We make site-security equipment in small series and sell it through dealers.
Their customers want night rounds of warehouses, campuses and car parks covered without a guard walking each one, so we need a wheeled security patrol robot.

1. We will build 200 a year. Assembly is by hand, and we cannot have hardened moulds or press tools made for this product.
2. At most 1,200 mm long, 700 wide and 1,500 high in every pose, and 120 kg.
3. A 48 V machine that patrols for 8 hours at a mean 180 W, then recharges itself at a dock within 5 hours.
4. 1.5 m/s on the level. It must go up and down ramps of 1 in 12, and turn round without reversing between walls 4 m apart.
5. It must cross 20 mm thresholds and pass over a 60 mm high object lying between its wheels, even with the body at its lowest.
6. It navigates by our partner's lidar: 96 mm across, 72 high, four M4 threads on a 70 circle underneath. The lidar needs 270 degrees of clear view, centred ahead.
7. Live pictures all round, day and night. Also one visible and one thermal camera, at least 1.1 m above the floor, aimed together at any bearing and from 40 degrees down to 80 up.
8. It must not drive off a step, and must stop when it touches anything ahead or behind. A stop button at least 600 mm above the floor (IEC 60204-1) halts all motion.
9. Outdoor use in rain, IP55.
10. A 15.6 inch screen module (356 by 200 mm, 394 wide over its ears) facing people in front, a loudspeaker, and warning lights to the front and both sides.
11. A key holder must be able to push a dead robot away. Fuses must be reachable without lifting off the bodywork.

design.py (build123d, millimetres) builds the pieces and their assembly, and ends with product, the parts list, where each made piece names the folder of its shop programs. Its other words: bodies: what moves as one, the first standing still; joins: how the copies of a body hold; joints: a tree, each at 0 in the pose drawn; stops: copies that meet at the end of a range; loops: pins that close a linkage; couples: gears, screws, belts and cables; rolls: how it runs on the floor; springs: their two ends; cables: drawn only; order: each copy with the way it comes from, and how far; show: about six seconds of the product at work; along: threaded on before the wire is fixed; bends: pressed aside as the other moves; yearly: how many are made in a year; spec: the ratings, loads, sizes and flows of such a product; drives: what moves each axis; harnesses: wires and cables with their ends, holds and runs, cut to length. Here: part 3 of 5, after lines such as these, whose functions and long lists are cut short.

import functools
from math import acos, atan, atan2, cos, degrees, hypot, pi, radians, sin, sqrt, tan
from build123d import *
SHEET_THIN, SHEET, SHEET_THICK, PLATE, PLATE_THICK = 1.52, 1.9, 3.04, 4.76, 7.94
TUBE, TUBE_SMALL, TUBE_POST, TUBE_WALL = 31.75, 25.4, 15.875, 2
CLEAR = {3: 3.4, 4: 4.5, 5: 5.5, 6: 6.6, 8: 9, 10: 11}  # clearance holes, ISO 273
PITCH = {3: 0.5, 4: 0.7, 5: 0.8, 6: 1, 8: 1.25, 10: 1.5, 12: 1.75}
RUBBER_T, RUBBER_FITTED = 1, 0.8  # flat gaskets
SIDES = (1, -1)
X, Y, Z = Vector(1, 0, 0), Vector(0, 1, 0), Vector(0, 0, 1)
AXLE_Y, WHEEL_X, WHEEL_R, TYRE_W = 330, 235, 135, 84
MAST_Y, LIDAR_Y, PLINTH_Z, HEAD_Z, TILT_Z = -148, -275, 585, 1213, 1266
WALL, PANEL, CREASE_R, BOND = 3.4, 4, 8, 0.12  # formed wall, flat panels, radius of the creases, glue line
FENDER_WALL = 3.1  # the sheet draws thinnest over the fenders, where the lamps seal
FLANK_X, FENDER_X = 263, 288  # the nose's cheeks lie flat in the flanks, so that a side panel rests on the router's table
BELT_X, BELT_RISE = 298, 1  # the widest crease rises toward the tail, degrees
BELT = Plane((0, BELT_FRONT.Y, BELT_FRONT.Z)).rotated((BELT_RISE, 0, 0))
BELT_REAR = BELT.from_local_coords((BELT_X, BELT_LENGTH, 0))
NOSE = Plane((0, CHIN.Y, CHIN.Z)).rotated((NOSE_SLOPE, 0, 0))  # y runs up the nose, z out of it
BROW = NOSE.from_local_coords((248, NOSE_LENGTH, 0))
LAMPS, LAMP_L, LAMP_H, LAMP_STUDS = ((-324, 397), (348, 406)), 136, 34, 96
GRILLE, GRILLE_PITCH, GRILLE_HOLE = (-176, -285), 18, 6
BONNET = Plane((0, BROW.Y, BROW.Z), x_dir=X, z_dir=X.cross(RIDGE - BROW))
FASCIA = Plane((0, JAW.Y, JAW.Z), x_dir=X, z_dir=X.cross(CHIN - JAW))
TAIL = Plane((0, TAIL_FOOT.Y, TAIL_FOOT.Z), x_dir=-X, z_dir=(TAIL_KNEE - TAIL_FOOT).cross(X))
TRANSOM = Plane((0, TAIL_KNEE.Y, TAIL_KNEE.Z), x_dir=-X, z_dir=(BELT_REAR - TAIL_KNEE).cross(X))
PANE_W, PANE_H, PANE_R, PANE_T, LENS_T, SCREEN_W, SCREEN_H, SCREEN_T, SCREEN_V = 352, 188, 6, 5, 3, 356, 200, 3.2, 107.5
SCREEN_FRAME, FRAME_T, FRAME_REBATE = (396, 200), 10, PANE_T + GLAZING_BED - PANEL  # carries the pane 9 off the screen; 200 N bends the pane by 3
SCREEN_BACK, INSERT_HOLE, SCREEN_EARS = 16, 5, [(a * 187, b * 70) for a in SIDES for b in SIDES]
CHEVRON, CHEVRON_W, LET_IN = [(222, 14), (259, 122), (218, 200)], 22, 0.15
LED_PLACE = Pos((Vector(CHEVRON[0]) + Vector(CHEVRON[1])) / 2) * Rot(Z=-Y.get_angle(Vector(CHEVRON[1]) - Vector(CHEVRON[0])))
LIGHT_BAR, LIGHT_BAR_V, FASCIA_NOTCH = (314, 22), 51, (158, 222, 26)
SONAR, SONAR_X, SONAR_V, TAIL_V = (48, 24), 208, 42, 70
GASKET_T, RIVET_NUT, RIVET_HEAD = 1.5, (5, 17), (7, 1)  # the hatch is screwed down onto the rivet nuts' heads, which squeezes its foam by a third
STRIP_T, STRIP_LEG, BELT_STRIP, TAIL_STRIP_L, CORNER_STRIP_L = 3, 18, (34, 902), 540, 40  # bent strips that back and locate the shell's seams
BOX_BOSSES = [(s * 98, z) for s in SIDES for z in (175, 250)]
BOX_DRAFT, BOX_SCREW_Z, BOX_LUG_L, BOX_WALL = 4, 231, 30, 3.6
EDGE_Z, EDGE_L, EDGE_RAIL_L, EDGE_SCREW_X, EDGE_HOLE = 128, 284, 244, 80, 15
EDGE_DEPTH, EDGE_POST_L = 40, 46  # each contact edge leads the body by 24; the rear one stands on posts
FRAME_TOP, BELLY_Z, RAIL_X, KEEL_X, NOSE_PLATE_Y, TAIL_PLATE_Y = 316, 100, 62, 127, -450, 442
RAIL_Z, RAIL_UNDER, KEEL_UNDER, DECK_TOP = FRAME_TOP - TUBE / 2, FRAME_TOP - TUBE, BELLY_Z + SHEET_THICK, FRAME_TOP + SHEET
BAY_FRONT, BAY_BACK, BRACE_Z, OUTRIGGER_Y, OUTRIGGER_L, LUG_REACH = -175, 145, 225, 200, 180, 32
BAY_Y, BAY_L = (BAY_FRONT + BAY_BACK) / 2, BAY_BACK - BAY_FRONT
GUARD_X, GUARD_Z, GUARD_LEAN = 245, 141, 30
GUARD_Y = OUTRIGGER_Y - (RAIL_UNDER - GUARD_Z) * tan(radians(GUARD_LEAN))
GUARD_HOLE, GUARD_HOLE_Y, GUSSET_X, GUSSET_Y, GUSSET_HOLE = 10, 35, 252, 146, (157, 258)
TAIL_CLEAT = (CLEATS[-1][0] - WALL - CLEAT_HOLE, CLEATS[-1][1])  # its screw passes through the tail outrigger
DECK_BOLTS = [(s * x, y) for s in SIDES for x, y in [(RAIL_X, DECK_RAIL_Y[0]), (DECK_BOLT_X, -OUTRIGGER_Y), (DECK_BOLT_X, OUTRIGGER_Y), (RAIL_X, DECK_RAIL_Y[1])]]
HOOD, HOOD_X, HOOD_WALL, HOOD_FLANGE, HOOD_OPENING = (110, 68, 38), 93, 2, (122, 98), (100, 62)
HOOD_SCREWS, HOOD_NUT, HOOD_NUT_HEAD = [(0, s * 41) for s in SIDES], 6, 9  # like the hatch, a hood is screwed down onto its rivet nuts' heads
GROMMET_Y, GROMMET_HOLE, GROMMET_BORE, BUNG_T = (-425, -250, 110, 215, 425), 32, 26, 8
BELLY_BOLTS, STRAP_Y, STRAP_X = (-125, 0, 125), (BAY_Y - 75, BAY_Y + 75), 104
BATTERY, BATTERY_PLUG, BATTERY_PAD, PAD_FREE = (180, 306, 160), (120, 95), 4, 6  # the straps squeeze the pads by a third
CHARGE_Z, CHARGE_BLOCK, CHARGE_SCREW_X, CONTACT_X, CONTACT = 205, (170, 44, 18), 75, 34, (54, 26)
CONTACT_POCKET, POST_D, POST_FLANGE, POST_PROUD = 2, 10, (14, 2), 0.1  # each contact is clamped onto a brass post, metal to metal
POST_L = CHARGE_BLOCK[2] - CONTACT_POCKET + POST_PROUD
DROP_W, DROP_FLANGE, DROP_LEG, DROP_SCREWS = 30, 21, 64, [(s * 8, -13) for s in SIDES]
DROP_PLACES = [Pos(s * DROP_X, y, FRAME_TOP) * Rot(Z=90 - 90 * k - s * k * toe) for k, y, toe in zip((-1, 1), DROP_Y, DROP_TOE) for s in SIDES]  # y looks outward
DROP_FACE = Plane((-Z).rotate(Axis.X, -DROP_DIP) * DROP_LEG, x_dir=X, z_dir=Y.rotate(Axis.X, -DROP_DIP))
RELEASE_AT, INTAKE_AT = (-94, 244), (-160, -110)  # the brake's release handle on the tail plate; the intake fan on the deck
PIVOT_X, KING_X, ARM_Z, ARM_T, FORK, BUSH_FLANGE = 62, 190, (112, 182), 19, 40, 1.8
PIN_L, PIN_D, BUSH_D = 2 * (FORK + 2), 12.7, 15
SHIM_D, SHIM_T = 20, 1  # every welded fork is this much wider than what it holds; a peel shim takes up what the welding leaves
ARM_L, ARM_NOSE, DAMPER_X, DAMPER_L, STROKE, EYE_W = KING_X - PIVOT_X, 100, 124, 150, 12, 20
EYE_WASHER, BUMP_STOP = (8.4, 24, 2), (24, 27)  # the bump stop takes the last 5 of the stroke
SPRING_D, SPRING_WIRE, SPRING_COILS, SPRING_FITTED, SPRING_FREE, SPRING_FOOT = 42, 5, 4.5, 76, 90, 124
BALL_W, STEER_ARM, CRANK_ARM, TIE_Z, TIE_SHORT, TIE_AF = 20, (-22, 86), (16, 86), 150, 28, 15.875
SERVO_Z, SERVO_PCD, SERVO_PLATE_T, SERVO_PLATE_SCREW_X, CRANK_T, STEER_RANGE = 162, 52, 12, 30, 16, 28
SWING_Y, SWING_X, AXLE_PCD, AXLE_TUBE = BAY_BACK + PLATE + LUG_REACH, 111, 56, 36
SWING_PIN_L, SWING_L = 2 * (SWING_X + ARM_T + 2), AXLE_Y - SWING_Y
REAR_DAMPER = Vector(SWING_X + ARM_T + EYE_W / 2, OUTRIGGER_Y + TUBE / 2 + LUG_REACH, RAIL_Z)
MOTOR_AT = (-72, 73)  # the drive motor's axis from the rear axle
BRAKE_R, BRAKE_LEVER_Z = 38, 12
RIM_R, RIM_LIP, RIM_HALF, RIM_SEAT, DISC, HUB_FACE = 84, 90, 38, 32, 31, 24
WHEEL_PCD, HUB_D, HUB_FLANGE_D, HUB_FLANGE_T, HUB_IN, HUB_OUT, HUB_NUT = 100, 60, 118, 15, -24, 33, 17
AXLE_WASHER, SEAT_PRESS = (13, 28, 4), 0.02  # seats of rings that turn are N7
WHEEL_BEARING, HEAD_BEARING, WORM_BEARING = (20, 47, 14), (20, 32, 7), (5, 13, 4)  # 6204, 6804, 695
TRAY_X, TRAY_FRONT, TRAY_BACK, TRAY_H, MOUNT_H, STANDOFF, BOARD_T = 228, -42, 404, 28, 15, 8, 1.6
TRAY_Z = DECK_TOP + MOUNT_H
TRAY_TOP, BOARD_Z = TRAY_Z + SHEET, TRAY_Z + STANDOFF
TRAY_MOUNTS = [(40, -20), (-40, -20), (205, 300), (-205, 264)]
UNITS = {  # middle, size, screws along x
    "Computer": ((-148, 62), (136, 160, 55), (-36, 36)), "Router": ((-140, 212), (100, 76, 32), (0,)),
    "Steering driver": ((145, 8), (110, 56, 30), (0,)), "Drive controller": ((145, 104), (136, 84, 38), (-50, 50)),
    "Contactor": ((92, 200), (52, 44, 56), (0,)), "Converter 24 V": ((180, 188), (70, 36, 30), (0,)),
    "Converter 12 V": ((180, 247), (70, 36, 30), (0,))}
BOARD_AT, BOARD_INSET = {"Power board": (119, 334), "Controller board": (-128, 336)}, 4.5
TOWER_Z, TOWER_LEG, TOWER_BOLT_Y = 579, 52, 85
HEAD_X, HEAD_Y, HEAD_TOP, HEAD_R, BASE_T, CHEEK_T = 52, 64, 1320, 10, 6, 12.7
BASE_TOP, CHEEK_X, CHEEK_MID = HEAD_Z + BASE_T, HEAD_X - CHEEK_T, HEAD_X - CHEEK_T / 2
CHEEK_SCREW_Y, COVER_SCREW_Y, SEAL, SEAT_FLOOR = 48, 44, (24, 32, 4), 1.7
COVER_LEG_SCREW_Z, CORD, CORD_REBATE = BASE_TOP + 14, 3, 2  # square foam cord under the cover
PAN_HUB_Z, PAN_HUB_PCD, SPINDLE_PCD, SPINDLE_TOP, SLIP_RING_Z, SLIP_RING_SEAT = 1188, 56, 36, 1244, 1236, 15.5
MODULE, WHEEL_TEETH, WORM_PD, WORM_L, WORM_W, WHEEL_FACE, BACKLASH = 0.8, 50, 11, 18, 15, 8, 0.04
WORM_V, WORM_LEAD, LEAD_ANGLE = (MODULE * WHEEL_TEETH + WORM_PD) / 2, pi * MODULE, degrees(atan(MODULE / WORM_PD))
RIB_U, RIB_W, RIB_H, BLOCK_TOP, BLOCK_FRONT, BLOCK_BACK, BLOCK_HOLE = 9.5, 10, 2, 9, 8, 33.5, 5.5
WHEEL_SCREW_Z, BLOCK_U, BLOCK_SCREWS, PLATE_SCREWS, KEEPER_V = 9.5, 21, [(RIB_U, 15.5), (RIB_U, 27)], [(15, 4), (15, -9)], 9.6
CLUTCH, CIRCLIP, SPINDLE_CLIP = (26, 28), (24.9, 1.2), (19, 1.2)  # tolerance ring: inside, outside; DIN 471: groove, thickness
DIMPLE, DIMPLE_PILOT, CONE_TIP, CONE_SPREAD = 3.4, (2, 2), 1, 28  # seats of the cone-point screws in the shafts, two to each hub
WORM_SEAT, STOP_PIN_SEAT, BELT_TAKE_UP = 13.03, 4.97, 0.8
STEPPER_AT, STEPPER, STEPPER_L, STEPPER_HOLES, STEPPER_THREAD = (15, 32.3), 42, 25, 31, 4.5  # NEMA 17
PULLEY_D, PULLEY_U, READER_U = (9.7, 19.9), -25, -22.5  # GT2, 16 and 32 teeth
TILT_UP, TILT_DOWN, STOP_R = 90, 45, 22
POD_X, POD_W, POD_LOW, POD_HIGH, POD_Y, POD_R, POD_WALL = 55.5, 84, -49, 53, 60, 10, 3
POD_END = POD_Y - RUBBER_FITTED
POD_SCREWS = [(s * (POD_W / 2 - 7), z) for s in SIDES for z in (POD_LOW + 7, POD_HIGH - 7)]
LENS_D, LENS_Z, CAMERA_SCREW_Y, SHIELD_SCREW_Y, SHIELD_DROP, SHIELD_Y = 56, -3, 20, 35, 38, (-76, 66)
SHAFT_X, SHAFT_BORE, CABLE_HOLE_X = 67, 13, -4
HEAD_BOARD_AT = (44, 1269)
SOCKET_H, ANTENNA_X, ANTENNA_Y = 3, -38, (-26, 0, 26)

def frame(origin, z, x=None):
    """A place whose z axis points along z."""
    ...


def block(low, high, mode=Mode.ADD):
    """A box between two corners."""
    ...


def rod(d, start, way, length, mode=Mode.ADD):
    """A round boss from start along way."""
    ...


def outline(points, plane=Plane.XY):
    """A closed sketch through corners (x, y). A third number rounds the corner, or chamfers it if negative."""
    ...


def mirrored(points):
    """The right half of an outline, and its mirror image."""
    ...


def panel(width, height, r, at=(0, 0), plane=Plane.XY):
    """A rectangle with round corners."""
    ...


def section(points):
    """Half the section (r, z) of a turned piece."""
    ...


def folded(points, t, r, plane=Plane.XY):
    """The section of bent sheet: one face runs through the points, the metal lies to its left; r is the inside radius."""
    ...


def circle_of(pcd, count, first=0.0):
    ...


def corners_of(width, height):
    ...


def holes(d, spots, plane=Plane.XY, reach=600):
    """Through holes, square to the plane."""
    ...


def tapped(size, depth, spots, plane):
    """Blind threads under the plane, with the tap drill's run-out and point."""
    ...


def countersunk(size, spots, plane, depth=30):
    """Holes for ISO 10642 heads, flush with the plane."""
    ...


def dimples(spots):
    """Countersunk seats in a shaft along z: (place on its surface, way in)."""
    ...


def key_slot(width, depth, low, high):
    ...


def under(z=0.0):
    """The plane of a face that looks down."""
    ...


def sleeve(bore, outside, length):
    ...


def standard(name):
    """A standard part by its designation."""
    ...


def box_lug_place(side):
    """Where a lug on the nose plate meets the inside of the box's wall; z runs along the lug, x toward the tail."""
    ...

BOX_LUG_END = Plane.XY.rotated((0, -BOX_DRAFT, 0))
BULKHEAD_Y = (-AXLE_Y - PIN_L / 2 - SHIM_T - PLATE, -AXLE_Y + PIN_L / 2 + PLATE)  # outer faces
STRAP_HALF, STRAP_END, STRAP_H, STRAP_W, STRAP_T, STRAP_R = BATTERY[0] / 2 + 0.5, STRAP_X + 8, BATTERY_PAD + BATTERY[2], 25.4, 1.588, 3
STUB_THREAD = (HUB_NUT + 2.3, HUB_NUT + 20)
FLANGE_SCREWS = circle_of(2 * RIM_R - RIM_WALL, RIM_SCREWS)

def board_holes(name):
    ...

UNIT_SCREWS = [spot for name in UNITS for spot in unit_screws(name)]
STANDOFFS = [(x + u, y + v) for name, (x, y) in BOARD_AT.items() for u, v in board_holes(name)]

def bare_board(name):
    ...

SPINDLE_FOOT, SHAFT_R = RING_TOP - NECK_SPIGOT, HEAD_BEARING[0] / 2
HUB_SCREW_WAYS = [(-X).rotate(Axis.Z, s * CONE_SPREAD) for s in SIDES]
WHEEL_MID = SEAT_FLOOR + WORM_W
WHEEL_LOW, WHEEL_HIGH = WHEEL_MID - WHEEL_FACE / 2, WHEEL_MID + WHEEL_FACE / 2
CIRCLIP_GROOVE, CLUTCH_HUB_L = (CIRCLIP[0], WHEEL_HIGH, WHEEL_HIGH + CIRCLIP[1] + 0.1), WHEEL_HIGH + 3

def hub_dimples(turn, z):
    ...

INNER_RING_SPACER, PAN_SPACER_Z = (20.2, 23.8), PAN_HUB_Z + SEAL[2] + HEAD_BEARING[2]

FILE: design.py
READER_SCREWS = [(READER_U, s * 7) for s in SIDES]
BLOCK_HOLES = [(u, WORM_V + v) for u, v in BLOCK_SCREWS]


def block_rib(plane):
    """Guides a worm block; the plane's y runs from the wheel's axis to the worm."""
    extrude(panel(RIB_W - 0.06, BLOCK_BACK - BLOCK_FRONT, -1, (RIB_U, WORM_V + (BLOCK_FRONT + BLOCK_BACK) / 2), plane), RIB_H)


def make_head_base():
    with BuildPart() as base:
        extrude(panel(2 * HEAD_X, 2 * HEAD_Y, 1), BASE_T)
        extrude([panel(4 * HEAD_X, 2 * CORD_REBATE, 0, (0, s * HEAD_Y), Plane.XY.offset(BASE_T)) for s in SIDES], -CORD, mode=Mode.SUBTRACT)
        holes(40, [(0, 0)])
        holes(3, READER_SCREWS)
        countersunk(4, circle_of(PAN_HUB_PCD, 4, 45), Plane.XY.offset(BASE_T))
        countersunk(4, corners_of(2 * CHEEK_MID, 2 * CHEEK_SCREW_Y), under())
        block_rib(Plane.XY.offset(BASE_T))
        holes(4, BLOCK_HOLES)
    return base.part


CHEEK_SEAT = HEAD_BEARING[1] - SEAT_PRESS


def cheek_outline(inset, plane):
    return outline(mirrored([(HEAD_Y - inset, BASE_TOP - TILT_Z), (HEAD_Y - inset, HEAD_TOP - TILT_Z - inset, HEAD_R - inset)]), plane)


def cheek():
    """About the tilt axis, z outward from the inner face, y up."""
    low, high = BASE_TOP - TILT_Z, HEAD_TOP - TILT_Z
    with BuildPart() as part:
        extrude(cheek_outline(CORD_REBATE, Plane.XY), CORD)
        extrude(cheek_outline(0, Plane.XY.offset(CORD)), CHEEK_T - CORD)
        holes(29, [(0, 0)])
        rod(CHEEK_SEAT, (0, 0, SEAT_FLOOR), Z, CHEEK_T, Mode.SUBTRACT)
        for s in SIDES:
            tapped(3, 8, [(0, 0)], Plane((s * HEAD_Y, COVER_LEG_SCREW_Z - TILT_Z, CHEEK_T / 2), z_dir=s * X))
        tapped(4, 10, [(s * CHEEK_SCREW_Y, 0) for s in SIDES], Plane((0, low, CHEEK_T / 2), x_dir=X, z_dir=-Y))
        tapped(3, 8, [(s * COVER_SCREW_Y, 0) for s in SIDES], Plane((0, high, CHEEK_T / 2), x_dir=X, z_dir=Y))
    return part.part


def make_drive_cheek():
    inside = Plane((0, 0, 0), x_dir=-Y, z_dir=-Z)
    with BuildPart() as part:
        add(cheek())
        block_rib(inside)
        tapped(4, 8.5, BLOCK_HOLES, inside.offset(RIB_H))
        tapped(3, 6, [(-v, u) for u, v in READER_SCREWS] + [(HEAD_BOARD_AT[0] + a, TILT_Z - HEAD_BOARD_AT[1] - b) for a, b in board_holes("Head board")], under())
    return part.part


def make_stop_cheek():
    with BuildPart() as part:
        add(cheek())
        with BuildSketch(Plane.XY.offset(CHEEK_T)):
            SlotArc(Edge.make_circle(STOP_R, start_angle=270 - TILT_DOWN, end_angle=270 + TILT_UP), 7)
        extrude(amount=-4, mode=Mode.SUBTRACT)
    return part.part


def make_head_cover():
    with BuildPart() as cover:
        extrude(folded(mirrored([(-HEAD_Y, HEAD_Z - HEAD_TOP), (-HEAD_Y, 0)]), SHEET_THIN, HEAD_R - 0.5, Plane.YZ), HEAD_X, both=True)
        holes(3.8, corners_of(2 * CHEEK_MID, 2 * COVER_SCREW_Y))
        holes(3.8, [(s * CHEEK_MID, COVER_LEG_SCREW_Z - HEAD_TOP) for s in SIDES], Plane.XZ)
    return cover.part


def make_head_seal():
    """Two arches and two straight lengths, butted."""
    with BuildPart() as seal:
        for s in SIDES:
            rebate = Plane((s * CHEEK_X, 0, 0), x_dir=s * Y, z_dir=s * X)
            extrude(cheek_outline(0, rebate), CORD)
            extrude(cheek_outline(CORD, rebate), CORD, mode=Mode.SUBTRACT)
            extrude(panel(2 * HEAD_X, CORD, 0, (0, s * (HEAD_Y - CORD / 2)), Plane.XY.offset(BASE_TOP - TILT_Z)), -CORD)
    return seal.part


def make_worm_block():
    """x runs along the worm, y away from the wheel. Its two screws stand beside the motor, so that the whole drive comes out for a new belt."""
    inner, heel = BLOCK_U - 6, RIB_U - RIB_W
    ear = [(inner, BLOCK_FRONT, 5), (inner, -9, 1), (BLOCK_U, -9, 1)]
    with BuildPart() as part:
        extrude(outline([*ear, (BLOCK_U, BLOCK_BACK, 1), (heel, BLOCK_BACK, 1), (heel, 21, 5), (-BLOCK_U, 21, 1), *mirrored(ear)[3:]], Plane.XY.offset(-WORM_W)), WORM_W + BLOCK_TOP)
        extrude(panel(RIB_W, 4 * BLOCK_BACK, 0, (RIB_U, 0), Plane.XY.offset(-WORM_W)), RIB_H + 0.1, mode=Mode.SUBTRACT)
        holes(WORM_SEAT, [(0, 0)], Plane.YZ)
        holes(BLOCK_HOLE, BLOCK_SCREWS)
        tapped(3, 7, [(-v, w) for v, w in PLATE_SCREWS], Plane((-BLOCK_U, 0, 0), x_dir=-Y, z_dir=-X))
        tapped(4, 7.5, [(KEEPER_V, 0)], Plane.YZ.offset(BLOCK_U))
    return part.part


WORM_ROOT, WORM_TIP = WORM_PD / 2 - 1.25 * MODULE, WORM_PD / 2 + MODULE
WORM_JOURNAL, WORM_SHOULDER, WORM_END = WORM_BEARING[0] - 0.02, BLOCK_U - WORM_BEARING[2], PULLEY_U - 13
WORM_GAP = WORM_LEAD / 2 - 2.5 * MODULE * tan(radians(20))  # the groove's width at its root


def worm_blank(stock=0.0):
    shoulder, journal = WORM_SHOULDER, WORM_JOURNAL / 2 + stock
    with BuildPart() as blank:
        revolve(section([(0, WORM_END), (journal, WORM_END, -0.3), (journal, -shoulder), (3.6, -shoulder), (3.6, -WORM_L / 2, 0.5), (WORM_TIP, -WORM_L / 2), (WORM_TIP, WORM_L / 2),
                         (3.6, WORM_L / 2, 0.5), (3.6, shoulder), (journal, shoulder), (journal, BLOCK_U, -0.3), (0, BLOCK_U)]), Axis.Z)
    return blank.part


def make_worm():
    """One start, right-handed, 20 degree flanks."""
    mouth = WORM_GAP / 2 + (WORM_TIP + 0.2 - WORM_ROOT) * tan(radians(20))
    groove = section([(WORM_ROOT, -WORM_GAP / 2), (WORM_TIP + 0.2, -mouth), (WORM_TIP + 0.2, mouth), (WORM_ROOT, WORM_GAP / 2)])
    turn = Solid.sweep(groove, Edge.make_helix(WORM_LEAD, WORM_LEAD, WORM_PD / 2), is_frenet=True)
    with BuildPart() as worm:
        add(worm_blank())
        for k in range(-5, 5):
            add(Pos(Z=k * WORM_LEAD) * turn, mode=Mode.SUBTRACT, clean=False)
    return worm.part


def make_clutch_hub():
    """The worm wheel rides on it in a tolerance ring, which slips before a hand can harm the teeth; the encoder ring stays with the shaft."""
    spigot, (groove, low, high) = CLUTCH[0] / 2, CIRCLIP_GROOVE
    with BuildPart() as part:
        revolve(section([(SHAFT_R + 0.01, 0, -0.3), (11.8, 0), (11.8, 2.2), (15, 2.2), (15, WHEEL_LOW), (spigot, WHEEL_LOW), (spigot, low), (groove / 2, low), (groove / 2, high), (spigot, high),
                         (spigot, CLUTCH_HUB_L, -0.4), (SHAFT_R + 0.01, CLUTCH_HUB_L, -0.3)]), Axis.Z)
        for way in HUB_SCREW_WAYS:
            rod(4, (0, 0, WHEEL_SCREW_Z), way, 20, Mode.SUBTRACT)
    return part.part


def make_clutch_ring():  # its waves are drawn plain
    return sleeve(CLUTCH[0] - 0.04, CLUTCH[1] + 0.04, WHEEL_FACE)


def circlip(groove, thickness):
    with BuildPart() as clip:
        add(sleeve(groove, groove + 6.2, thickness))
        extrude([panel(4.4, 4, 1, (groove / 2 + 2.2, s * 3)) for s in SIDES], thickness)
        key_slot(2, groove, 0, thickness)
        holes(2, [(groove / 2 + 2.2, s * 3) for s in SIDES])
    return clip.part


def make_circlip():
    return circlip(*CIRCLIP)


def make_spindle_circlip():
    return circlip(*SPINDLE_CLIP)


def wheel_blank():
    tip, bore = MODULE * (WHEEL_TEETH / 2 + 1), CLUTCH[1] / 2
    with BuildPart() as blank:
        revolve(section([(bore, WHEEL_LOW, -0.3), (tip, WHEEL_LOW), (tip, WHEEL_HIGH), (bore, WHEEL_HIGH, -0.3)]), Axis.Z)
    return blank.part


def tooth_outline():
    """Involute teeth, the first on +x."""
    pitch, pressure = MODULE * WHEEL_TEETH / 2, radians(20)
    involute = lambda angle: tan(angle) - angle
    half = lambda r: (WORM_LEAD / 2 - BACKLASH) / (2 * pitch) + involute(pressure) - involute(acos(pitch * cos(pressure) / r))
    flank = lambda k, side: [Vector(r, 0).rotate(Axis.Z, 360 * k / WHEEL_TEETH + side * degrees(half(r))) for r in (pitch - 1.25 * MODULE, pitch, pitch + MODULE)]
    edges = []
    for k in range(WHEEL_TEETH):
        rise, fall = flank(k, -1), flank(k, 1)[::-1]
        edges += [Edge.make_three_point_arc(*rise), Edge.make_line(rise[-1], fall[0]), Edge.make_three_point_arc(*fall), Edge.make_line(fall[-1], flank(k + 1, -1)[0])]
    return Face(Wire(edges))


WHEEL_TWIST = degrees(2 * tan(radians(LEAD_ANGLE)) / (MODULE * WHEEL_TEETH))  # of the teeth, for each mm of the face


def make_worm_wheel():  # hobbed straight across, without a throat
    twist = WHEEL_TWIST * WHEEL_FACE / 2
    with BuildPart() as wheel:
        loft([Pos(Z=WHEEL_MID + s * WHEEL_FACE / 2) * Rot(Z=s * twist) * tooth_outline() for s in (-1, 1)], ruled=True)
        holes(CLUTCH[1] + 2, [(0, 0)])
        add(wheel_blank() & Solid.make_cylinder(17, 40))
    return wheel.part


STEPPER_SCREWS = [(STEPPER_AT[0] + a, STEPPER_AT[1] + b) for a, b in corners_of(STEPPER_HOLES, STEPPER_HOLES)]


def make_motor_plate():
    """It also keeps the worm's near bearing; the motor slides in slots to tension the belt."""
    right, top = STEPPER_AT[0] + STEPPER / 2, STEPPER_AT[1] + STEPPER / 2
    with BuildPart() as plate:
        extrude(outline([(-9, 0.5 - WORM_W, 2), (22, 0.5 - WORM_W, 2), (right, 8, 4), (right, top, 3), (-9, top, 3)]), SHEET_THICK)
        holes(10, [(0, 0)])
        holes(22.4 + 2 * BELT_TAKE_UP, [STEPPER_AT])
        holes(CLEAR[3], PLATE_SCREWS)
        with BuildSketch(), Locations(STEPPER_SCREWS):
            SlotCenterToCenter(2 * BELT_TAKE_UP, CLEAR[3], degrees(atan2(STEPPER_AT[1], STEPPER_AT[0])))
        extrude(amount=SHEET_THICK, mode=Mode.SUBTRACT)
    return plate.part


def make_stepper():
    with BuildPart() as motor:
        extrude(panel(STEPPER, STEPPER, -4), -STEPPER_L)
        rod(22, (0, 0, 0), Z, 2)
        rod(5.1, (0, 0, 2), -Z, 22, Mode.SUBTRACT)
        for x, y in corners_of(STEPPER_HOLES, STEPPER_HOLES):
            rod(3, (x, y, 0), -Z, STEPPER_THREAD, Mode.SUBTRACT)
    return motor.part


def make_stepper_shaft():
    with BuildPart() as shaft:
        rod(5, (0, 0, -19.9), Z, 36.9)
    return shaft.part


def pulley(d):
    with BuildPart() as part:
        revolve(section([(2.5, 0), (d / 2 + 1.5, 0), (d / 2 + 1.5, 0.7), (d / 2, 0.7), (d / 2, 7.3), (d / 2 + 1.5, 7.3), (d / 2 + 1.5, 8), (6, 8), (6, 13), (2.5, 13)]), Axis.Z)
        rod(3, (0, 0, 10.5), X, 8, Mode.SUBTRACT)
    return part.part


def make_motor_pulley():
    return pulley(PULLEY_D[0])


def make_worm_pulley():
    return pulley(PULLEY_D[1])


def belt_outline(grow):
    small, large, motor = PULLEY_D[0] / 2 + grow, PULLEY_D[1] / 2 + grow, Vector(STEPPER_AT)
    ahead = motor.normalized()
    a, b = (ahead.rotate(Axis.Z, s * degrees(acos((large - small) / motor.length))) for s in SIDES)
    return Face(Wire([Edge.make_three_point_arc(a * large, ahead * -large, b * large), Edge.make_line(b * large, motor + b * small),
                      Edge.make_three_point_arc(motor + b * small, motor + ahead * small, motor + a * small), Edge.make_line(motor + a * small, a * large)]))


def make_belt():
    with BuildPart() as belt:
        extrude(belt_outline(1), 6, dir=Z)
        extrude(belt_outline(0), 6, dir=Z, mode=Mode.SUBTRACT)
    return belt.part


def make_encoder_ring():
    return sleeve(30.05, 36, 4)


def make_encoder_reader():
    with BuildPart() as reader:
        extrude(panel(8, 21, 1), 5)
        holes(3.2, [(0, v) for _, v in READER_SCREWS])
    return reader.part


def make_lip_seal():
    """Its lip points toward the weather."""
    lip, seat, width = SEAL[0] / 2, SEAL[1] / 2, SEAL[2]
    with BuildPart() as seal:
        revolve(section([(lip, 0.2), (lip + 0.8, 0.2), (lip + 2, 2.5), (seat - 1.2, 2.5), (seat - 1.2, 0), (seat, 0), (seat, width), (lip + 1.5, width), (lip, 1.2)]), Axis.Z)
    return seal.part


def make_slip_ring():
    with BuildPart() as stator:
        revolve(section([(0, -24), (6.25, -24), (6.25, 0), (7.5, 0), (7.5, 1), (3.05, 1), (3.05, -2), (4.05, -2), (4.05, -20), (0, -20)]), Axis.Z)
    return stator.part


def make_slip_ring_rotor():
    with BuildPart() as rotor:
        rod(8, (0, 0, -19.9), Z, 17.8)
        rod(6, (0, 0, -3), Z, 5)
    return rotor.part


CABLE_HOLE_WAY = Z.rotate(Axis.X, (TILT_UP - TILT_DOWN) / 2)

# The tilt shaft is located at the drive cheek's bearing, by a spacer. At the stop cheek a wave washer takes up 0.4 either way and preloads both bearings.
TILT_BEARING_X, TILT_GAP, TILT_HUB_PLAY = CHEEK_X + SEAT_FLOOR + HEAD_BEARING[2], SHEET_THIN, 0.5
WAVE_WASHER, WAVE_HEIGHT, WAVES = (20.4, 23.8, 0.3), 1.9, 3
POD_HUB_X, POD_HUB_R = TILT_BEARING_X + TILT_GAP, 27
POD_HUB_FLANGE = (POD_X + POD_WALL - POD_HUB_X, SHAFT_X - POD_HUB_X)
POD_HUB_SCREWS = circle_of(2 * STOP_R, 3, 90)
SHAFT_DIMPLES = hub_dimples(-90, CHEEK_X + SEAT_FLOOR - TILT_HUB_PLAY - WHEEL_SCREW_Z) + [(Vector(k * SHAFT_R, 0, s * (POD_HUB_X + sum(POD_HUB_FLANGE) / 2)), -k * X) for s in SIDES for k in SIDES]


def make_tilt_shaft():
    with BuildPart() as shaft:
        revolve(section([(SHAFT_BORE / 2, -SHAFT_X), (10, -SHAFT_X, -0.6), (10, SHAFT_X, -0.6), (SHAFT_BORE / 2, SHAFT_X)]), Axis.Z)
        rod(11, (0, 0, CABLE_HOLE_X), (CABLE_HOLE_WAY.Y, CABLE_HOLE_WAY.Z, 0), 12, Mode.SUBTRACT)
        dimples(SHAFT_DIMPLES)
    return shaft.part


def make_tilt_spacer():
    return sleeve(*INNER_RING_SPACER, TILT_GAP)


def make_wave_washer():
    bore, outside, t = WAVE_WASHER
    wave = lambda d: Edge.make_spline([(x, y, (WAVE_HEIGHT - t) / 2 * cos(2 * pi * k / 8) - t / 2) for k, (x, y) in enumerate(circle_of(d, 8 * WAVES))], periodic=True)
    with BuildPart() as washer:
        add(Solid.extrude(Face.make_surface_from_curves(wave(bore), wave(outside)), Z * t))
    return washer.part


def make_pod_hub():
    face, back = POD_HUB_FLANGE
    with BuildPart() as part:
        revolve(section([(10.01, 0, -0.3), (SEAL[0] / 2, 0, -0.4), (SEAL[0] / 2, face), (POD_HUB_R, face), (POD_HUB_R, back, -0.5), (10.01, back, -0.3)]), Axis.Z)
        holes(4, POD_HUB_SCREWS)
        holes(STOP_PIN_SEAT, [(0, -STOP_R)])
        for s in SIDES:
            rod(4, (0, 0, (face + back) / 2), s * X, 30, Mode.SUBTRACT)
    return part.part


def pod_outline():
    return panel(POD_W, POD_HIGH - POD_LOW, POD_R, (0, (POD_HIGH + POD_LOW) / 2))


def pod_room():
    """The extrusion's hollow, with a screw boss in each corner."""
    x, low, high, boss = POD_W / 2 - POD_WALL, POD_LOW + POD_WALL, POD_HIGH - POD_WALL, 8
    return outline(mirrored([(x - boss, low, 1), (x - boss, low + boss, 4), (x, low + boss, 1), (x, high - boss, 1), (x - boss, high - boss, 4), (x - boss, high, 1)]))


def make_pod_body():
    """z runs forward along the extrusion, y up; the hub is on -x."""
    inboard = Plane((-POD_W / 2, 0, 0), x_dir=Z, z_dir=-X)
    with BuildPart() as pod:
        extrude(pod_outline(), POD_END, both=True)
        extrude(pod_room(), POD_END, both=True, mode=Mode.SUBTRACT)
        tapped(3, 8, POD_SCREWS, Plane.XY.offset(POD_END))
        tapped(3, 8, [(x, -y) for x, y in POD_SCREWS], under(-POD_END))
        holes(SEAL[0] + 0.5, [(0, 0)], inboard, 5)
        countersunk(4, POD_HUB_SCREWS, inboard, 5)
        holes(CLEAR[5], [(0, -STOP_R)], inboard, 5)
        holes(CLEAR[3], [(0, s * CAMERA_SCREW_Y) for s in SIDES], Plane.XZ.offset(-POD_LOW), 5)
        holes(3, [(0, s * SHIELD_SCREW_Y) for s in SIDES], Plane.XZ.offset(-POD_HIGH), 5)
    return pod.part


def make_pod_gasket():
    with BuildPart() as gasket:
        extrude(pod_outline(), RUBBER_T)
        extrude(pod_room(), RUBBER_T, mode=Mode.SUBTRACT)
        holes(CLEAR[3], POD_SCREWS)
    return gasket.part


def pod_plate(lens):
    with BuildPart() as plate:
        extrude(pod_outline(), PLATE)
        countersunk(3, POD_SCREWS, Plane.XY.offset(PLATE))
        if lens:
            holes(LENS_D + 2 * LET_IN, [(0, LENS_Z)])
    return plate.part


def make_pod_front():
    return pod_plate(True)


def make_pod_back():
    return pod_plate(False)


def make_sun_shield():
    half = POD_W / 2 + 0.3
    with BuildPart() as shield:
        extrude(folded(mirrored([(-half, -SHIELD_DROP), (-half, 0)]), SHEET_THIN, POD_R - 0.5, Plane.XZ.offset(-SHIELD_Y[1])), SHIELD_Y[1] - SHIELD_Y[0])
        holes(CLEAR[3], [(0, s * SHIELD_SCREW_Y) for s in SIDES])
    return shield.part


def make_pod_window():
    with BuildPart() as window:
        rod(LENS_D, (0, 0, 0), Z, 4)
    return window.part


def pod_camera(lens, back):
    """On its foot; z runs forward along the lens."""
    floor = POD_LOW + POD_WALL - LENS_Z
    with BuildPart() as camera:
        block((-18, -22, -back), (18, 22, 30))
        revolve(section([(0, 30), (17, 30), (17, 36), (lens / 2, 40), (lens / 2, 57), (lens / 2 - 3, 57), (lens / 2 - 5, 54), (0, 54)]), Axis.Z)
        block((-8, floor, -CAMERA_SCREW_Y - 6), (8, -20, CAMERA_SCREW_Y + 6))
        for s in SIDES:
            rod(3, (0, floor, s * CAMERA_SCREW_Y), Y, 8, Mode.SUBTRACT)
    return camera.part


def make_zoom_camera():
    return pod_camera(48, 30)


def make_thermal_camera():
    return pod_camera(40, 20)


def make_head_board():
    return bare_board("Head board")


# ================================================================ list of pieces: what each is, where its copies stand, which body carries them
AT, PIECES, BODIES = {}, {}, {"chassis": []}
STEEL, ALU, ALU_SHEET, ALU_PROFILE, STAINLESS, ACETAL = "mild steel S235", "aluminium 6061-T6", "aluminium 5052-H32", "aluminium 6063-T6", "stainless steel 303", "acetal (POM)"
WHITE, BLUE, BLACK, GRAPHITE, GLOSS_BLACK = "#f4f1ee paint", "#23247e paint", "#1b1d1f paint", "#272c2e paint", "#141213 plastic"


def enter(name, places, body, words):
    """The copies are shared out among the bodies in even, consecutive runs."""
    AT[name], PIECES[name] = places if isinstance(places, list) else [places], words
    bodies = [body] if isinstance(body, str) else body
    for k in range(len(AT[name])):
        BODIES.setdefault(bodies[k * len(bodies) // len(AT[name])], []).append(f"{name}-{k + 1}")


def made(name, material, finish, places, body="chassis", **words):
    enter(name, places, body, {"folder": name.lower().replace(" ", "_"), "material": material, "finish": finish, **words})


def bought(name, what, places, body="chassis", **words):
    """Fasteners bear the weather: stainless up to M5, zinc-coated above."""
    if what.startswith("ISO"):
        words.setdefault("finish", "stainless steel" if what.split()[1][:2] in ("M3", "M4", "M5") else "zinc steel")
    enter(name, places, body, {"bought": what, **words})


def bearing(name, number, places, outer_body, inner_body):
    bought(f"{name} outer", f"BEARING {number}", places, outer_body)
    bought(f"{name} inner", f"BEARING {number}", places, inner_body)


def threads(d, spots, start, end, male=False, pitch=None):
    return [{"male": male, "d": d, "pitch": pitch or PITCH[d], "from": [*p, start], "to": [*p, end]} for p in spots]


def cone_screws(name, length, places, body):
    """Set screws whose points sit in a shaft's dimples; each place lies on the shaft's axis."""
    top = SHAFT_R - (DIMPLE - CONE_TIP) / 2 + length
    bought(name, f"ISO4027 M4x{length}", [f * Pos(Z=top) for f in places], body, finish="blackened steel", threads=threads(4, CENTRE, 0, 1.5 - length, True))


def on(hosts, spots=((0, 0),), z=0.0, flip=False):
    """Places on each copy of a piece, or in each of the given frames; flip turns them over."""
    frames = AT[hosts] if isinstance(hosts, str) else hosts if isinstance(hosts, list) else [hosts]
    return [f * Pos(x, y, z) * Rot(X=180 * flip) for f in frames for x, y in spots]


def placed(name, piece=None):
    piece = piece or standard(PIECES[name]["bought"])
    return [place * piece for place in AT[name]]


CENTRE, HERE, LR = [(0, 0)], Location(), ("left", "right")
across = lambda y: frame((0, y, 0), -Y)  # a plate that stands across, its back face at y
pair = lambda x, y=0: [(s * x, y) for s in SIDES]
sided = lambda *names: [f"{side} {name}" for side in LR for name in names]

# ---------------------------------------------------------------- frame
made("Top rail", STEEL, BLACK, [frame((s * RAIL_X, NOSE_PLATE_Y, RAIL_Z), Y) for s in SIDES])
made("Keel rail", STEEL, BLACK, [frame((s * KEEL_X, BAY_FRONT, KEEL_UNDER + TUBE_SMALL / 2), Y) for s in SIDES])
made("Outrigger", STEEL, BLACK, [frame((s * (RAIL_X + TUBE / 2), k * OUTRIGGER_Y, RAIL_Z), s * X) for s in SIDES for k in (-1, 0, 1)])
made("Tail outrigger", STEEL, BLACK, [frame((s * (RAIL_X + TUBE / 2), TAIL_CLEAT[1], RAIL_Z), s * X) for s in SIDES])
made("Nose brace", STEEL, BLACK, [frame((s * RAIL_X, NOSE_PLATE_Y, BRACE_Z), Y) for s in SIDES])
made("Bay brace", STEEL, BLACK, [frame((s * RAIL_X, BULKHEAD_Y[1], BRACE_Z), Y) for s in SIDES])
made("Guard rail", STEEL, GRAPHITE, [frame((s * GUARD_X, -GUARD_Y, GUARD_Z), Y, Z) for s in SIDES])
made("Guard leg", STEEL, GRAPHITE, [Pos(s * GUARD_X, k * GUARD_Y, GUARD_Z) * Rot(X=-k * GUARD_LEAN) * Rot(Z=-k * 90) for s in SIDES for k in (-1, 1)])
made("Guard post", STEEL, GRAPHITE, [Pos(s * GUARD_X, 0, GUARD_Z + TUBE_SMALL / 2) for s in SIDES])
made("Guard gusset", STEEL, GRAPHITE, [frame((s * GUSSET_X, 0, 0), k * X, k * Y) for s in SIDES for k in (-1, 1)])
made("Nose plate", STEEL, BLACK, across(NOSE_PLATE_Y))
made("Box lug", STEEL, BLACK, [box_lug_place(s) for s in SIDES])
made("Tail plate", STEEL, BLACK, frame((0, TAIL_PLATE_Y, 0), Y, -X))
made("Axle bulkhead", STEEL, BLACK, [across(BULKHEAD_Y[0] + PLATE), across(BULKHEAD_Y[1])])
made("Bay bulkhead", STEEL, BLACK, [across(BAY_FRONT), across(BAY_BACK + PLATE)])
made("Damper ear", STEEL, BLACK, [frame((0, -AXLE_Y + k * (EYE_W + PLATE) / 2 + s * PLATE / 2 - SHIM_T * (k < 0), 0), -s * Y, s * X) for s in SIDES for k in SIDES])
made("Lug", STEEL, BLACK, [frame((s * (SWING_PIN_L / 2 + SHIM_T), SWING_Y, WHEEL_R), s * X) for s in SIDES]
     + [frame((s * REAR_DAMPER.X + k * (EYE_W / 2 + SHIM_T * (k == s)), REAR_DAMPER.Y, REAR_DAMPER.Z), k * X) for s in SIDES for k in SIDES])
made("Deck sleeve", STEEL, BLACK, on(HERE, DECK_BOLTS + pair(*TAIL_CLEAT), RAIL_UNDER))
made("Tower sleeve", STEEL, BLACK, on(Pos(0, MAST_Y), corners_of(2 * RAIL_X, 2 * TOWER_BOLT_Y), RAIL_UNDER))
made("Keel sleeve", STEEL, BLACK, [Pos(s * KEEL_X, BAY_Y + y, KEEL_UNDER) for s in SIDES for y in BELLY_BOLTS])
made("Deck", ALU_SHEET, BLACK, Pos(Z=FRAME_TOP))
bought("Deck bolt", "ISO7380 M6x45", on("Deck", DECK_BOLTS, SHEET))
bought("Deck nut", "ISO10511 M6", on("Deck", DECK_BOLTS, -TUBE, True))
bought("Deck clinch nut", "CLINCH M6", on("Deck", TRAY_MOUNTS, 0, True))
bought("Grommet", "rubber grommet 32 x 26", on("Deck", [(0, y) for y in GROMMET_Y]), material="rubber", finish="black rubber")
for bung_name, bundles, grommets in (("Small bung", "3 to 6", (0,)), ("Large bung", "7 to 10", (1, 2, 3, 4))):
    bought(bung_name, f"slit foam cable seal 32 x 8, for {bundles} mm", on("Deck", [(0, GROMMET_Y[k]) for k in grommets], (SHEET - BUNG_T) / 2), material="foam", finish="black rubber")
made("Hood gasket", "foam", "black rubber", on("Deck", pair(HOOD_X, -AXLE_Y), SHEET))
bought("Hood nut", "closed-end rivet nut M4, flat head", on("Hood gasket", HOOD_SCREWS), finish="aluminium", threads=threads(4, CENTRE, -6, 2 - RIVET_NUT[1]))
made("Damper hood", "ABS", "black plastic", on("Hood gasket", z=RIVET_HEAD[1]))
bought("Hood screw", "ISO7380 M4x16", on("Damper hood", HOOD_SCREWS, HOOD_WALL))
made("Belly plate", STEEL, BLACK, Pos(0, BAY_Y, BELLY_Z))
bought("Belly bolt", "ISO7380 M6x40", on("Belly plate", [p for y in BELLY_BOLTS for p in pair(KEEL_X, y)], 0, True))
bought("Belly nut", "ISO10511 M6", on("Belly bolt", z=-SHEET_THICK - TUBE_SMALL, flip=True))
made("Battery pad", "foam", "black rubber", [Pos(0, y, KEEL_UNDER) for y in STRAP_Y])
bought("Battery", "LiFePO4 battery pack 48 V 30 Ah, sealed IP67, with CAN BMS, protection, thermistor and a 40 A fuse under a sealed screw cap", on("Belly plate", z=SHEET_THICK + BATTERY_PAD), grams=14000, finish="#1f2326 plastic")
made("Battery strap", STEEL, BLACK, [Pos(0, y, KEEL_UNDER) for y in STRAP_Y])
bought("Strap screw", "ISO4762 M5x8", on("Battery strap", pair(STRAP_X), STRAP_T))
bought("Strap clinch nut", "CLINCH M5", on("Battery strap", pair(STRAP_X), -SHEET_THICK, True))

# ---------------------------------------------------------------- front suspension and steering
ARMS, SERVO = sided("lower arm", "upper arm"), "steering servo gear motor 48 V 100 W, planetary 100:1, absolute encoder, IP65"
ARM_PIVOTS = [Pos(s * PIVOT_X, -AXLE_Y, z) * Rot(Z=90 - 90 * s) for s in SIDES for z in ARM_Z]
made("Wishbone", ALU, "black anodised aluminium", [f * Rot(X=180 * (k % 2)) for k, f in enumerate(ARM_PIVOTS)], ARMS)
made("Wishbone pin", STAINLESS, "stainless steel", [f * frame((0, -PIN_L / 2, 0), Y) for f in ARM_PIVOTS])
made("Swing pin", STAINLESS, "stainless steel", frame((-SWING_PIN_L / 2, SWING_Y, WHEEL_R), X))
made("Pivot bush", ACETAL, "white plastic", [f * frame((0, k * FORK, 0), k * Y) for f in ARM_PIVOTS for k in SIDES]
     + [frame((s * (SWING_X + ARM_T), SWING_Y, WHEEL_R), s * X) for s in SIDES], ARMS + ["swing arm"])
PIN_ENDS = [[frame((f.position.X, y, f.position.Z), -s * Y) for f in ARM_PIVOTS] for s, y in zip(SIDES, BULKHEAD_Y)]
bought("Pivot screw", "ISO4762 M8x20", PIN_ENDS[0] + on(AT["Lug"][:2], z=PLATE) + PIN_ENDS[1])
KING_PINS = [Vector(s * KING_X, -AXLE_Y, WHEEL_R) for s in SIDES]
TIES = [(Vector(s * CRANK_ARM[0], CRANK_ARM[1] - AXLE_Y, TIE_Z), Vector(s * (KING_X + STEER_ARM[0]), STEER_ARM[1] - AXLE_Y, TIE_Z)) for s in SIDES]
KING_BALLS, BALL_JOINT = on("Wishbone", [(ARM_L, 0)]), "sealed spherical plain bearing 26 x 9 with misalignment spacers for M10"
bought("Ball joint", BALL_JOINT, KING_BALLS, ARMS, finish="steel")
bought("Joint ball", BALL_JOINT, KING_BALLS, sided("knuckle"), finish="chrome")
BALLS = [Pos(p) * Rot(Z=90 - 90 * s * k) for s, tie in zip(SIDES, TIES) for k, p in zip(SIDES, tie)]
ROD_END = "sealed rod end M10 male, tempered 42CrMo4, high misalignment"
bought("Rod end", ROD_END, BALLS, sided("tie rod"), finish="zinc steel", threads=[{"male": True, "d": 10, "pitch": 1.5, "from": [16, 0, 0], "to": [48, 0, 0]}])
bought("Rod end ball", ROD_END, BALLS, ["crank", "left knuckle", "crank", "right knuckle"], finish="chrome")
bought("Jam nut", "ISO4035 M10", [f * frame((TIE_SHORT, 0, 0), -X) for f in BALLS], sided("tie rod"))
made("Tie rod", STAINLESS, "stainless steel", [frame(tie[0] + s * X * TIE_SHORT, s * X) for s, tie in zip(SIDES, TIES)], sided("tie rod"))
bought("Tie screw", "ISO4762 M10x35", on(BALLS, z=BALL_W / 2), ["crank", "left knuckle", "crank", "right knuckle"])
made("Left knuckle", "aluminium 7075-T6", "black anodised aluminium", Pos(KING_PINS[0]), "left knuckle")
made("Right knuckle", "aluminium 7075-T6", "black anodised aluminium", Pos(KING_PINS[1]), "right knuckle")
bought("King bolt", "ISO7380 M10x110", on(KING_BALLS[::2], z=-BALL_W / 2, flip=True), sided("knuckle"))
bought("King nut", "ISO10511 M10", on(KING_BALLS[1::2], z=-BALL_W / 2, flip=True), sided("knuckle"))
made("Servo plate", ALU, "black anodised aluminium", Pos(0, -AXLE_Y, SERVO_Z - SERVO_PLATE_T))
bought("Servo plate screw", "ISO7380 M6x16", on([frame((0, y, SERVO_Z - SERVO_PLATE_T / 2), -s * Y) for s, y in zip(SIDES, BULKHEAD_Y)], pair(SERVO_PLATE_SCREW_X)))
bought("Steering gearhead", SERVO, Pos(0, -AXLE_Y, SERVO_Z), grams=1100, finish="aluminium", threads=threads(5, circle_of(SERVO_PCD, 4, 45), 0, 10))
bought("Steering motor", SERVO, on("Steering gearhead", z=74), grams=500, finish=BLACK)
bought("Steering shaft", SERVO, on("Steering gearhead"), "crank", grams=100, finish="steel", threads=threads(5, CENTRE, -37, -24))
bought("Servo screw", "ISO4762 M5x20", on("Servo plate", circle_of(SERVO_PCD, 4, 45), 0, True))
made("Steering crank", "aluminium 7075-T6", "black anodised aluminium", Pos(0, -AXLE_Y, TIE_Z - BALL_W / 2 - CRANK_T), "crank")
bought("Crank washer", "large washer 5.3 x 20 x 2", on("Steering crank", flip=True), "crank", finish="zinc steel")
bought("Crank screw", "ISO4762 M5x12", on("Crank washer", z=2), "crank")

# ---------------------------------------------------------------- rear axle and dampers
DRIVE = "transaxle gear motor 48 V 750 W brushless, reducer 24:1, differential, 24 V brake with monitored hand release, encoder with Hall tracks, IP65"
WHEELS = [frame((s * WHEEL_X, k * AXLE_Y, WHEEL_R), s * X) for k in (-1, 1) for s in SIDES]
WHEEL_BODIES = sided("front wheel") + sided("rear wheel")
bought("Transaxle", DRIVE, Pos(0, AXLE_Y, WHEEL_R), "swing arm", grams=6500, finish=BLACK,
       threads=[{"male": False, "d": 8, "pitch": 1.25, "from": [s * SWING_X, *p], "to": [s * (SWING_X - 12), *p]} for s in SIDES for p in circle_of(AXLE_PCD, 4, 45)])
bought("Drive motor", DRIVE, AT["Transaxle"][0] * frame((-45, *MOTOR_AT), X, -Y), "swing arm", grams=3000, finish=BLACK)
bought("Motor brake", DRIVE, AT["Drive motor"][0] * Pos(Z=110) * Rot(Z=180), "swing arm", grams=700, finish="blackened steel")
bought("Freewheel switch", DRIVE, on("Motor brake", [(BRAKE_R, 0)]), "swing arm", grams=8, finish="black plastic")
bought("Motor encoder", DRIVE, on("Motor brake", z=27), "swing arm", grams=80, finish="black plastic")
bought("Half shaft", DRIVE, WHEELS[2:], WHEEL_BODIES[2:], grams=650, finish="steel", threads=threads(12, CENTRE, HUB_NUT, STUB_THREAD[1], True))
made("Trailing arm", ALU, "black anodised aluminium", [frame((s * (SWING_X + ARM_T / 2) - ARM_T / 2, SWING_Y, WHEEL_R), X) for s in SIDES], "swing arm")
bought("Axle screw", "ISO4762 M8x30", on(WHEELS[2:], circle_of(AXLE_PCD, 4, 45), SWING_X + ARM_T - WHEEL_X), "swing arm")
DAMPERS = [Pos(s * DAMPER_X, -AXLE_Y, ARM_Z[1] + DAMPER_L) * Rot(Z=-90) for s in SIDES] + [Pos(s * REAR_DAMPER.X, REAR_DAMPER.Y, REAR_DAMPER.Z) * Rot(Z=90 - 90 * s) for s in SIDES]
CYLINDERS, PISTONS, DAMPER = sided("front damper") + sided("rear damper"), sided("front piston") + sided("rear piston"), "oil damper 150 x 24 with preload ring and bump stop"
bought("Damper body", DAMPER, DAMPERS, CYLINDERS, grams=200, finish=BLACK, threads=threads(30, CENTRE, -19, -55, True, 1.5))
bought("Damper rod", DAMPER, DAMPERS, PISTONS, grams=140, finish="chrome")
bought("Bump stop", DAMPER, on(DAMPERS, z=4 - SPRING_FOOT), PISTONS, material="rubber NR", finish="black rubber")
bought("Preload ring", "damper preload ring nut M30x1.5", on(DAMPERS, z=SPRING_FITTED - SPRING_FOOT), CYLINDERS, grams=18, finish="aluminium", threads=threads(30, CENTRE, 0, 8, pitch=1.5))
made("Coil spring", "spring steel", BLACK, on(DAMPERS, z=-SPRING_FOOT), CYLINDERS)
EYES = [f * frame((0, 0, z), X) for z in (0, -DAMPER_L) for f in DAMPERS]
made("Eye sleeve", STAINLESS, "stainless steel", on(EYES, z=-EYE_W / 2), ["chassis"] * 4 + sided("upper arm") + ["swing arm"] * 2)
bought("Top eye bolt", "ISO4762 M8x45", on(EYES[:4], z=EYE_W / 2 + SHIM_T + PLATE))
SHIM_WAYS = [X, X, -X, -X] + [-Z] * 4 + [X, -X, Y, Y]  # from where each slides over its started screw
bought("Fork shim", "slotted peel shim 20 x 2, peeled to fit", [frame(f.position, f.z_axis.direction, -way) for f, way in zip(on(AT["Pivot screw"][:6] + AT["Servo plate screw"][:2] + AT["Top eye bolt"], z=-PLATE - SHIM_T), SHIM_WAYS)],
       material="stainless steel 304", finish="stainless steel")
bought("Front eye bolt", "ISO4762 M8x60", on(EYES[4:6], z=24), sided("upper arm"))
bought("Eye washer", "large washer 8.4 x 24 x 2", on(EYES[6:], z=EYE_W / 2), "swing arm", finish="zinc steel")
bought("Rear eye screw", "ISO4762 M8x40", on("Eye washer", z=EYE_WASHER[2]), "swing arm")
bought("Eye nut", "ISO10511 M8", on(EYES[:4], z=-EYE_W / 2 - PLATE, flip=True) + on(EYES[4:6], z=-24, flip=True), ["chassis"] * 4 + sided("upper arm"))

# ---------------------------------------------------------------- wheels
made("Stub axle", "alloy steel 42CrMo4", "zinc steel", WHEELS[:2], sided("knuckle"))
made("Front hub", ALU, "black anodised aluminium", WHEELS[:2], WHEEL_BODIES[:2])
made("Rear hub", ALU, "black anodised aluminium", WHEELS[2:], WHEEL_BODIES[2:])
bearing("Wheel bearing", 6204, [f * p for f in WHEELS[:2] for p in (Pos(Z=HUB_IN + WHEEL_BEARING[2]) * Rot(X=180), Pos(Z=HUB_NUT - WHEEL_BEARING[2]))], WHEEL_BODIES[:2], sided("knuckle"))
made("Bearing spacer", STAINLESS, "stainless steel", on(WHEELS[:2], z=HUB_IN + WHEEL_BEARING[2]), sided("knuckle"))
bought("Axle washer", "hardened heavy washer 13 x 28 x 4", on(WHEELS, z=HUB_NUT), sided("knuckle") + WHEEL_BODIES[2:], finish="zinc steel")
bought("Axle nut", "ISO10511 M12", on("Axle washer", z=AXLE_WASHER[2]), sided("knuckle") + WHEEL_BODIES[2:])
made("Hub cap", ALU, GRAPHITE, on(WHEELS, z=HUB_OUT), WHEEL_BODIES)
made("Rim", "aluminium A356", GRAPHITE, WHEELS, WHEEL_BODIES)
bought("Tyre", "foam-filled ribbed tyre 270 x 84", WHEELS, WHEEL_BODIES, material="rubber NR", finish="black rubber", grams=2100)
made("Rim flange", ALU, GRAPHITE, on(WHEELS, z=-RIM_SEAT, flip=True), WHEEL_BODIES)
bought("Flange screw", "ISO10642 M4x14", on("Rim flange", FLANGE_SCREWS, PLATE), WHEEL_BODIES)
bought("Wheel bolt", "ISO7380 M10x20", on(WHEELS, circle_of(WHEEL_PCD, 4, 45), DISC), WHEEL_BODIES, finish="blackened steel")

# ---------------------------------------------------------------- tray
made("Tray", ALU_SHEET, "aluminium", Pos(Z=TRAY_Z))
bought("Rubber mount", "rubber mount 20 x 15, M6 stud and M6 nut", on("Deck", TRAY_MOUNTS, SHEET), grams=18, finish="black rubber", threads=threads(6, CENTRE, 0, -8, True) + threads(6, CENTRE, MOUNT_H, MOUNT_H - 8))
bought("Tray screw", "ISO7380 M6x8", on("Tray", TRAY_MOUNTS, SHEET))
for unit_name, what, grams, colour in [
        ("Computer", "fanless vehicle computer 24 V 45 W with video inputs, storage, CAN and audio amplifier", 1800, GRAPHITE),
        ("Router", "5G and Wi-Fi router 12 V 6 W with PoE switch and satellite receiver", 350, "#3a5f86 paint"),
        ("Steering driver", "servo driver 48 V 8 A, CAN", 250, BLACK), ("Drive controller", "brushless motor controller 48 V 40 A, CAN, with an enable input for each direction", 700, "aluminium"),
        ("Contactor", "DC contactor 48 V 50 A with mirror contact, coil 24 V 4 W", 250, "black plastic"), ("Converter 24 V", "DC-DC converter 48 V to 24 V 120 W", 200, "aluminium"),
        ("Converter 12 V", "DC-DC converter 48 V to 12 V 120 W", 200, "aluminium")]:
    bought(unit_name, what, Pos(*UNITS[unit_name][0], TRAY_TOP), grams=grams, finish=colour)
PIECES["Router"]["threads"] = threads(6, [(ANTENNA_X, y) for y in ANTENNA_Y], 32, 39, True, 0.75)
bought("Antenna", "SMA stub antenna", on("Router", [(ANTENNA_X, y) for y in ANTENNA_Y], UNITS["Router"][1][2]), grams=12, finish="black plastic", threads=threads(6, CENTRE, 0, 8, pitch=0.75))
bought("Unit screw", "ISO4762 M4x8", on("Tray", UNIT_SCREWS, SHEET + 3))
bought("Tray clinch nut", "CLINCH M4", on("Tray", UNIT_SCREWS, 0, True))
bought("Standoff", f"STANDOFF M3x{STANDOFF}", on("Tray", STANDOFFS))
for board_name, spot in BOARD_AT.items():
    made(board_name, "FR4", "green", Pos(*spot, BOARD_Z))
bought("Board screw", "ISO4762 M3x6", on("Standoff", z=STANDOFF + BOARD_T))
made("Sensor bracket", STEEL, BLACK, DROP_PLACES)
bought("Bracket clinch nut", "CLINCH M4", on(DROP_PLACES, DROP_SCREWS, -SHEET, True))
bought("Bracket screw", "ISO7380 M4x8", on(DROP_PLACES, DROP_SCREWS, SHEET))
bought("Drop sensor", "time-of-flight distance sensor M12, 64 zones over 60 degrees, 12 V, 4 m, IP67", [f * DROP_FACE.location for f in DROP_PLACES], grams=25, finish="black plastic", threads=threads(12, CENTRE, 0, -22, True, 1))
bought("Drop sensor nut", "ISO4035 M12x1", on("Drop sensor", z=-SHEET, flip=True))

# ---------------------------------------------------------------- nose and tail
EDGE_SEATS = on("Nose plate", z=PLATE) + on("Tail plate", z=PLATE + EDGE_POST_L)
made("Front box", "ABS", WHITE, HERE)
made("Box boss", "ABS", "white plastic", on("Nose plate", BOX_BOSSES, PLATE))
bought("Box insert", "INSERT M5x10", on("Box boss", flip=True))
made("Edge post", ALU, "black anodised aluminium", on("Tail plate", pair(EDGE_SCREW_X, EDGE_Z), PLATE))
made("Edge rail", ALU_PROFILE, "black anodised aluminium", [f * frame((-EDGE_RAIL_L / 2, EDGE_Z, TUBE_SMALL / 2), X, -Y) for f in EDGE_SEATS])
bought("Contact edge", "rubber safety contact edge 24 x 40, normally closed, with series resistor", on(EDGE_SEATS, [(0, EDGE_Z)], TUBE_SMALL), grams=170, material="rubber EPDM", finish="black rubber")
bought("Box screw", "ISO4762 M5x12", on("Nose plate", BOX_BOSSES, 0, True))
bought("Box side screw", "ISO7380 M5x12", [f * BOX_LUG_END.offset(BOX_WALL).location for f in AT["Box lug"]])
bought("Edge screw", "ISO4762 M5x14", on("Nose plate", pair(EDGE_SCREW_X, EDGE_Z), 0, True))
bought("Post screw", "ISO4762 M5x60", on("Tail plate", pair(EDGE_SCREW_X, EDGE_Z), 0, True))
made("Charging block", ACETAL, "black plastic", on("Tail plate", [(0, CHARGE_Z)], PLATE))
made("Contact post", "brass C360", "nickel", on("Charging block", pair(CONTACT_X)))
made("Charging contact", "copper", "nickel", on("Contact post", z=POST_L))
bought("Contact screw", "ISO10642 M4x35", on("Charging contact", z=PLATE), finish="brass")
bought("Contact back nut", "ISO4035 M4", on("Contact post", z=-POST_FLANGE[1], flip=True), finish="brass")
bought("Contact nut", "ISO10511 M4", on("Contact back nut", z=2))
bought("Block bolt", "ISO7380 M5x30", on("Charging block", pair(CHARGE_SCREW_X), CHARGE_BLOCK[2]))
bought("Block nut", "ISO10511 M5", on("Tail plate", pair(CHARGE_SCREW_X, CHARGE_Z), 0, True))
bought("Release handle", "key-locked T-handle with Bowden cable, M10", on("Tail plate", [RELEASE_AT], PLATE), grams=95, finish="#e0b020 plastic", threads=threads(10, CENTRE, 0, -16, True))
bought("Handle nut", "ISO4035 M10", on("Release handle", z=-PLATE, flip=True))

# ---------------------------------------------------------------- shell
made("Top shell", "ABS", WHITE, BELT.location)
made("Left panel", "ABS", WHITE, HERE)
made("Right panel", "ABS", WHITE, HERE)
made("Fascia", "ABS", WHITE, FASCIA.location)
made("Tail panel", "ABS", WHITE, HERE)
made("Nose surround", "ABS", GLOSS_BLACK, NOSE.location)
made("Screen frame", "ABS", "black plastic", NOSE.location * Pos(0, SCREEN_V))
bought("Frame insert", "INSERT M4x8", on("Screen frame", SCREEN_EARS, -FRAME_T, True))
made("Nose pane", "acrylic", "#231d1d clear", on("Screen frame", z=PANEL - PANE_T))
made("Lens seat", "ABS", "black plastic", [NOSE.location * Pos(Z=-STRIP_T), NOSE.location * Rot(Y=180)])
LENS_BACK = NOSE.location * Pos(Z=PANEL - LENS_T)
made("Chevron lens", "acrylic", "#63656d plastic", [LENS_BACK, NOSE.location * Pos(Z=PANEL) * Rot(Y=180)])
for seal_name, seal_place in (("Pane seal", AT["Nose pane"]), ("Left lens seal", LENS_BACK), ("Right lens seal", LENS_BACK)):
    bought(seal_name, f"polyurethane glazing adhesive for acrylic, class 25, for the {seal_name.lower()}", seal_place, material="rubber", finish="black rubber")
bought("Chevron strip", "LED strip 12 V 1.5 W", [LENS_BACK * Rot(Y=turn) * LED_PLACE * Rot(Y=turn) for turn in (0, 180)], grams=6, finish="white plastic")
bought("Screen", "15.6 inch open-frame LCD monitor module, USB-C, 8 W", on("Screen frame", z=-FRAME_T), grams=650, finish="black plastic")
bought("Screen screw", "ISO7380 M4x10", on("Screen", SCREEN_EARS, -SCREEN_T, True))
bought("Light bar", "LED light bar 12 V 10 W", FASCIA.location * Pos(0, LIGHT_BAR_V), grams=180, finish="#f6f3d4 plastic")
bought("Sonar", "ultrasonic range sensor 5 V", on(FASCIA.location, pair(SONAR_X, SONAR_V)) + on(TAIL.location, pair(-SONAR_X, TAIL_V)), grams=25, finish="#e4dfde plastic")
LAMP_AT = [frame((s * (FENDER_X - WALL + FENDER_WALL + RUBBER_FITTED), y, z), s * X) for y, z in LAMPS for s in SIDES]
made("Lamp gasket", "rubber EPDM", "black rubber", on(LAMP_AT, z=-RUBBER_FITTED))
bought("Lamp base", "LED warning lamp 12 V 3 W", LAMP_AT, grams=45, finish="black plastic", threads=threads(4, pair(LAMP_STUDS / 2), 0, -10, True))
bought("Red lamp", "LED warning lamp 12 V 3 W", LAMP_AT[:2], grams=25, finish="#d01c22 plastic")
bought("Blue lamp", "LED warning lamp 12 V 3 W", LAMP_AT[2:], grams=25, finish="#2a35d6 plastic")
bought("Lamp nut", "ISO10511 M4", on(LAMP_AT, pair(LAMP_STUDS / 2), -FENDER_WALL - RUBBER_FITTED, True))

bought("Speaker", "weatherproof speaker 90 mm, 8 ohm 15 W, with watertight front membrane", BONNET.location * Pos(GRILLE[0], (GRILLE[1] - BROW.Y) / BONNET.y_dir.Y, -WALL), grams=220, finish="black plastic")
made("Belt strip", "ABS", "white plastic", [BELT.location * Pos(s * BELT_X, sum(BELT_STRIP) / 2) * Rot(Z=90 - 90 * s) for s in SIDES])
made("Tail strip", "ABS", "white plastic", Pos(0, BELT_REAR.Y, BELT_REAR.Z) * Rot(Z=90))
made("Corner strip", "ABS", "white plastic", [frame(plane.from_local_coords((0, v)) + X * s * (x - WALL), plane.z_dir, s * X) for plane, x, v in ((FASCIA, FLANK_X, 24), (TAIL, FENDER_X, 74), (TRANSOM, FENDER_X, 26)) for s in SIDES])
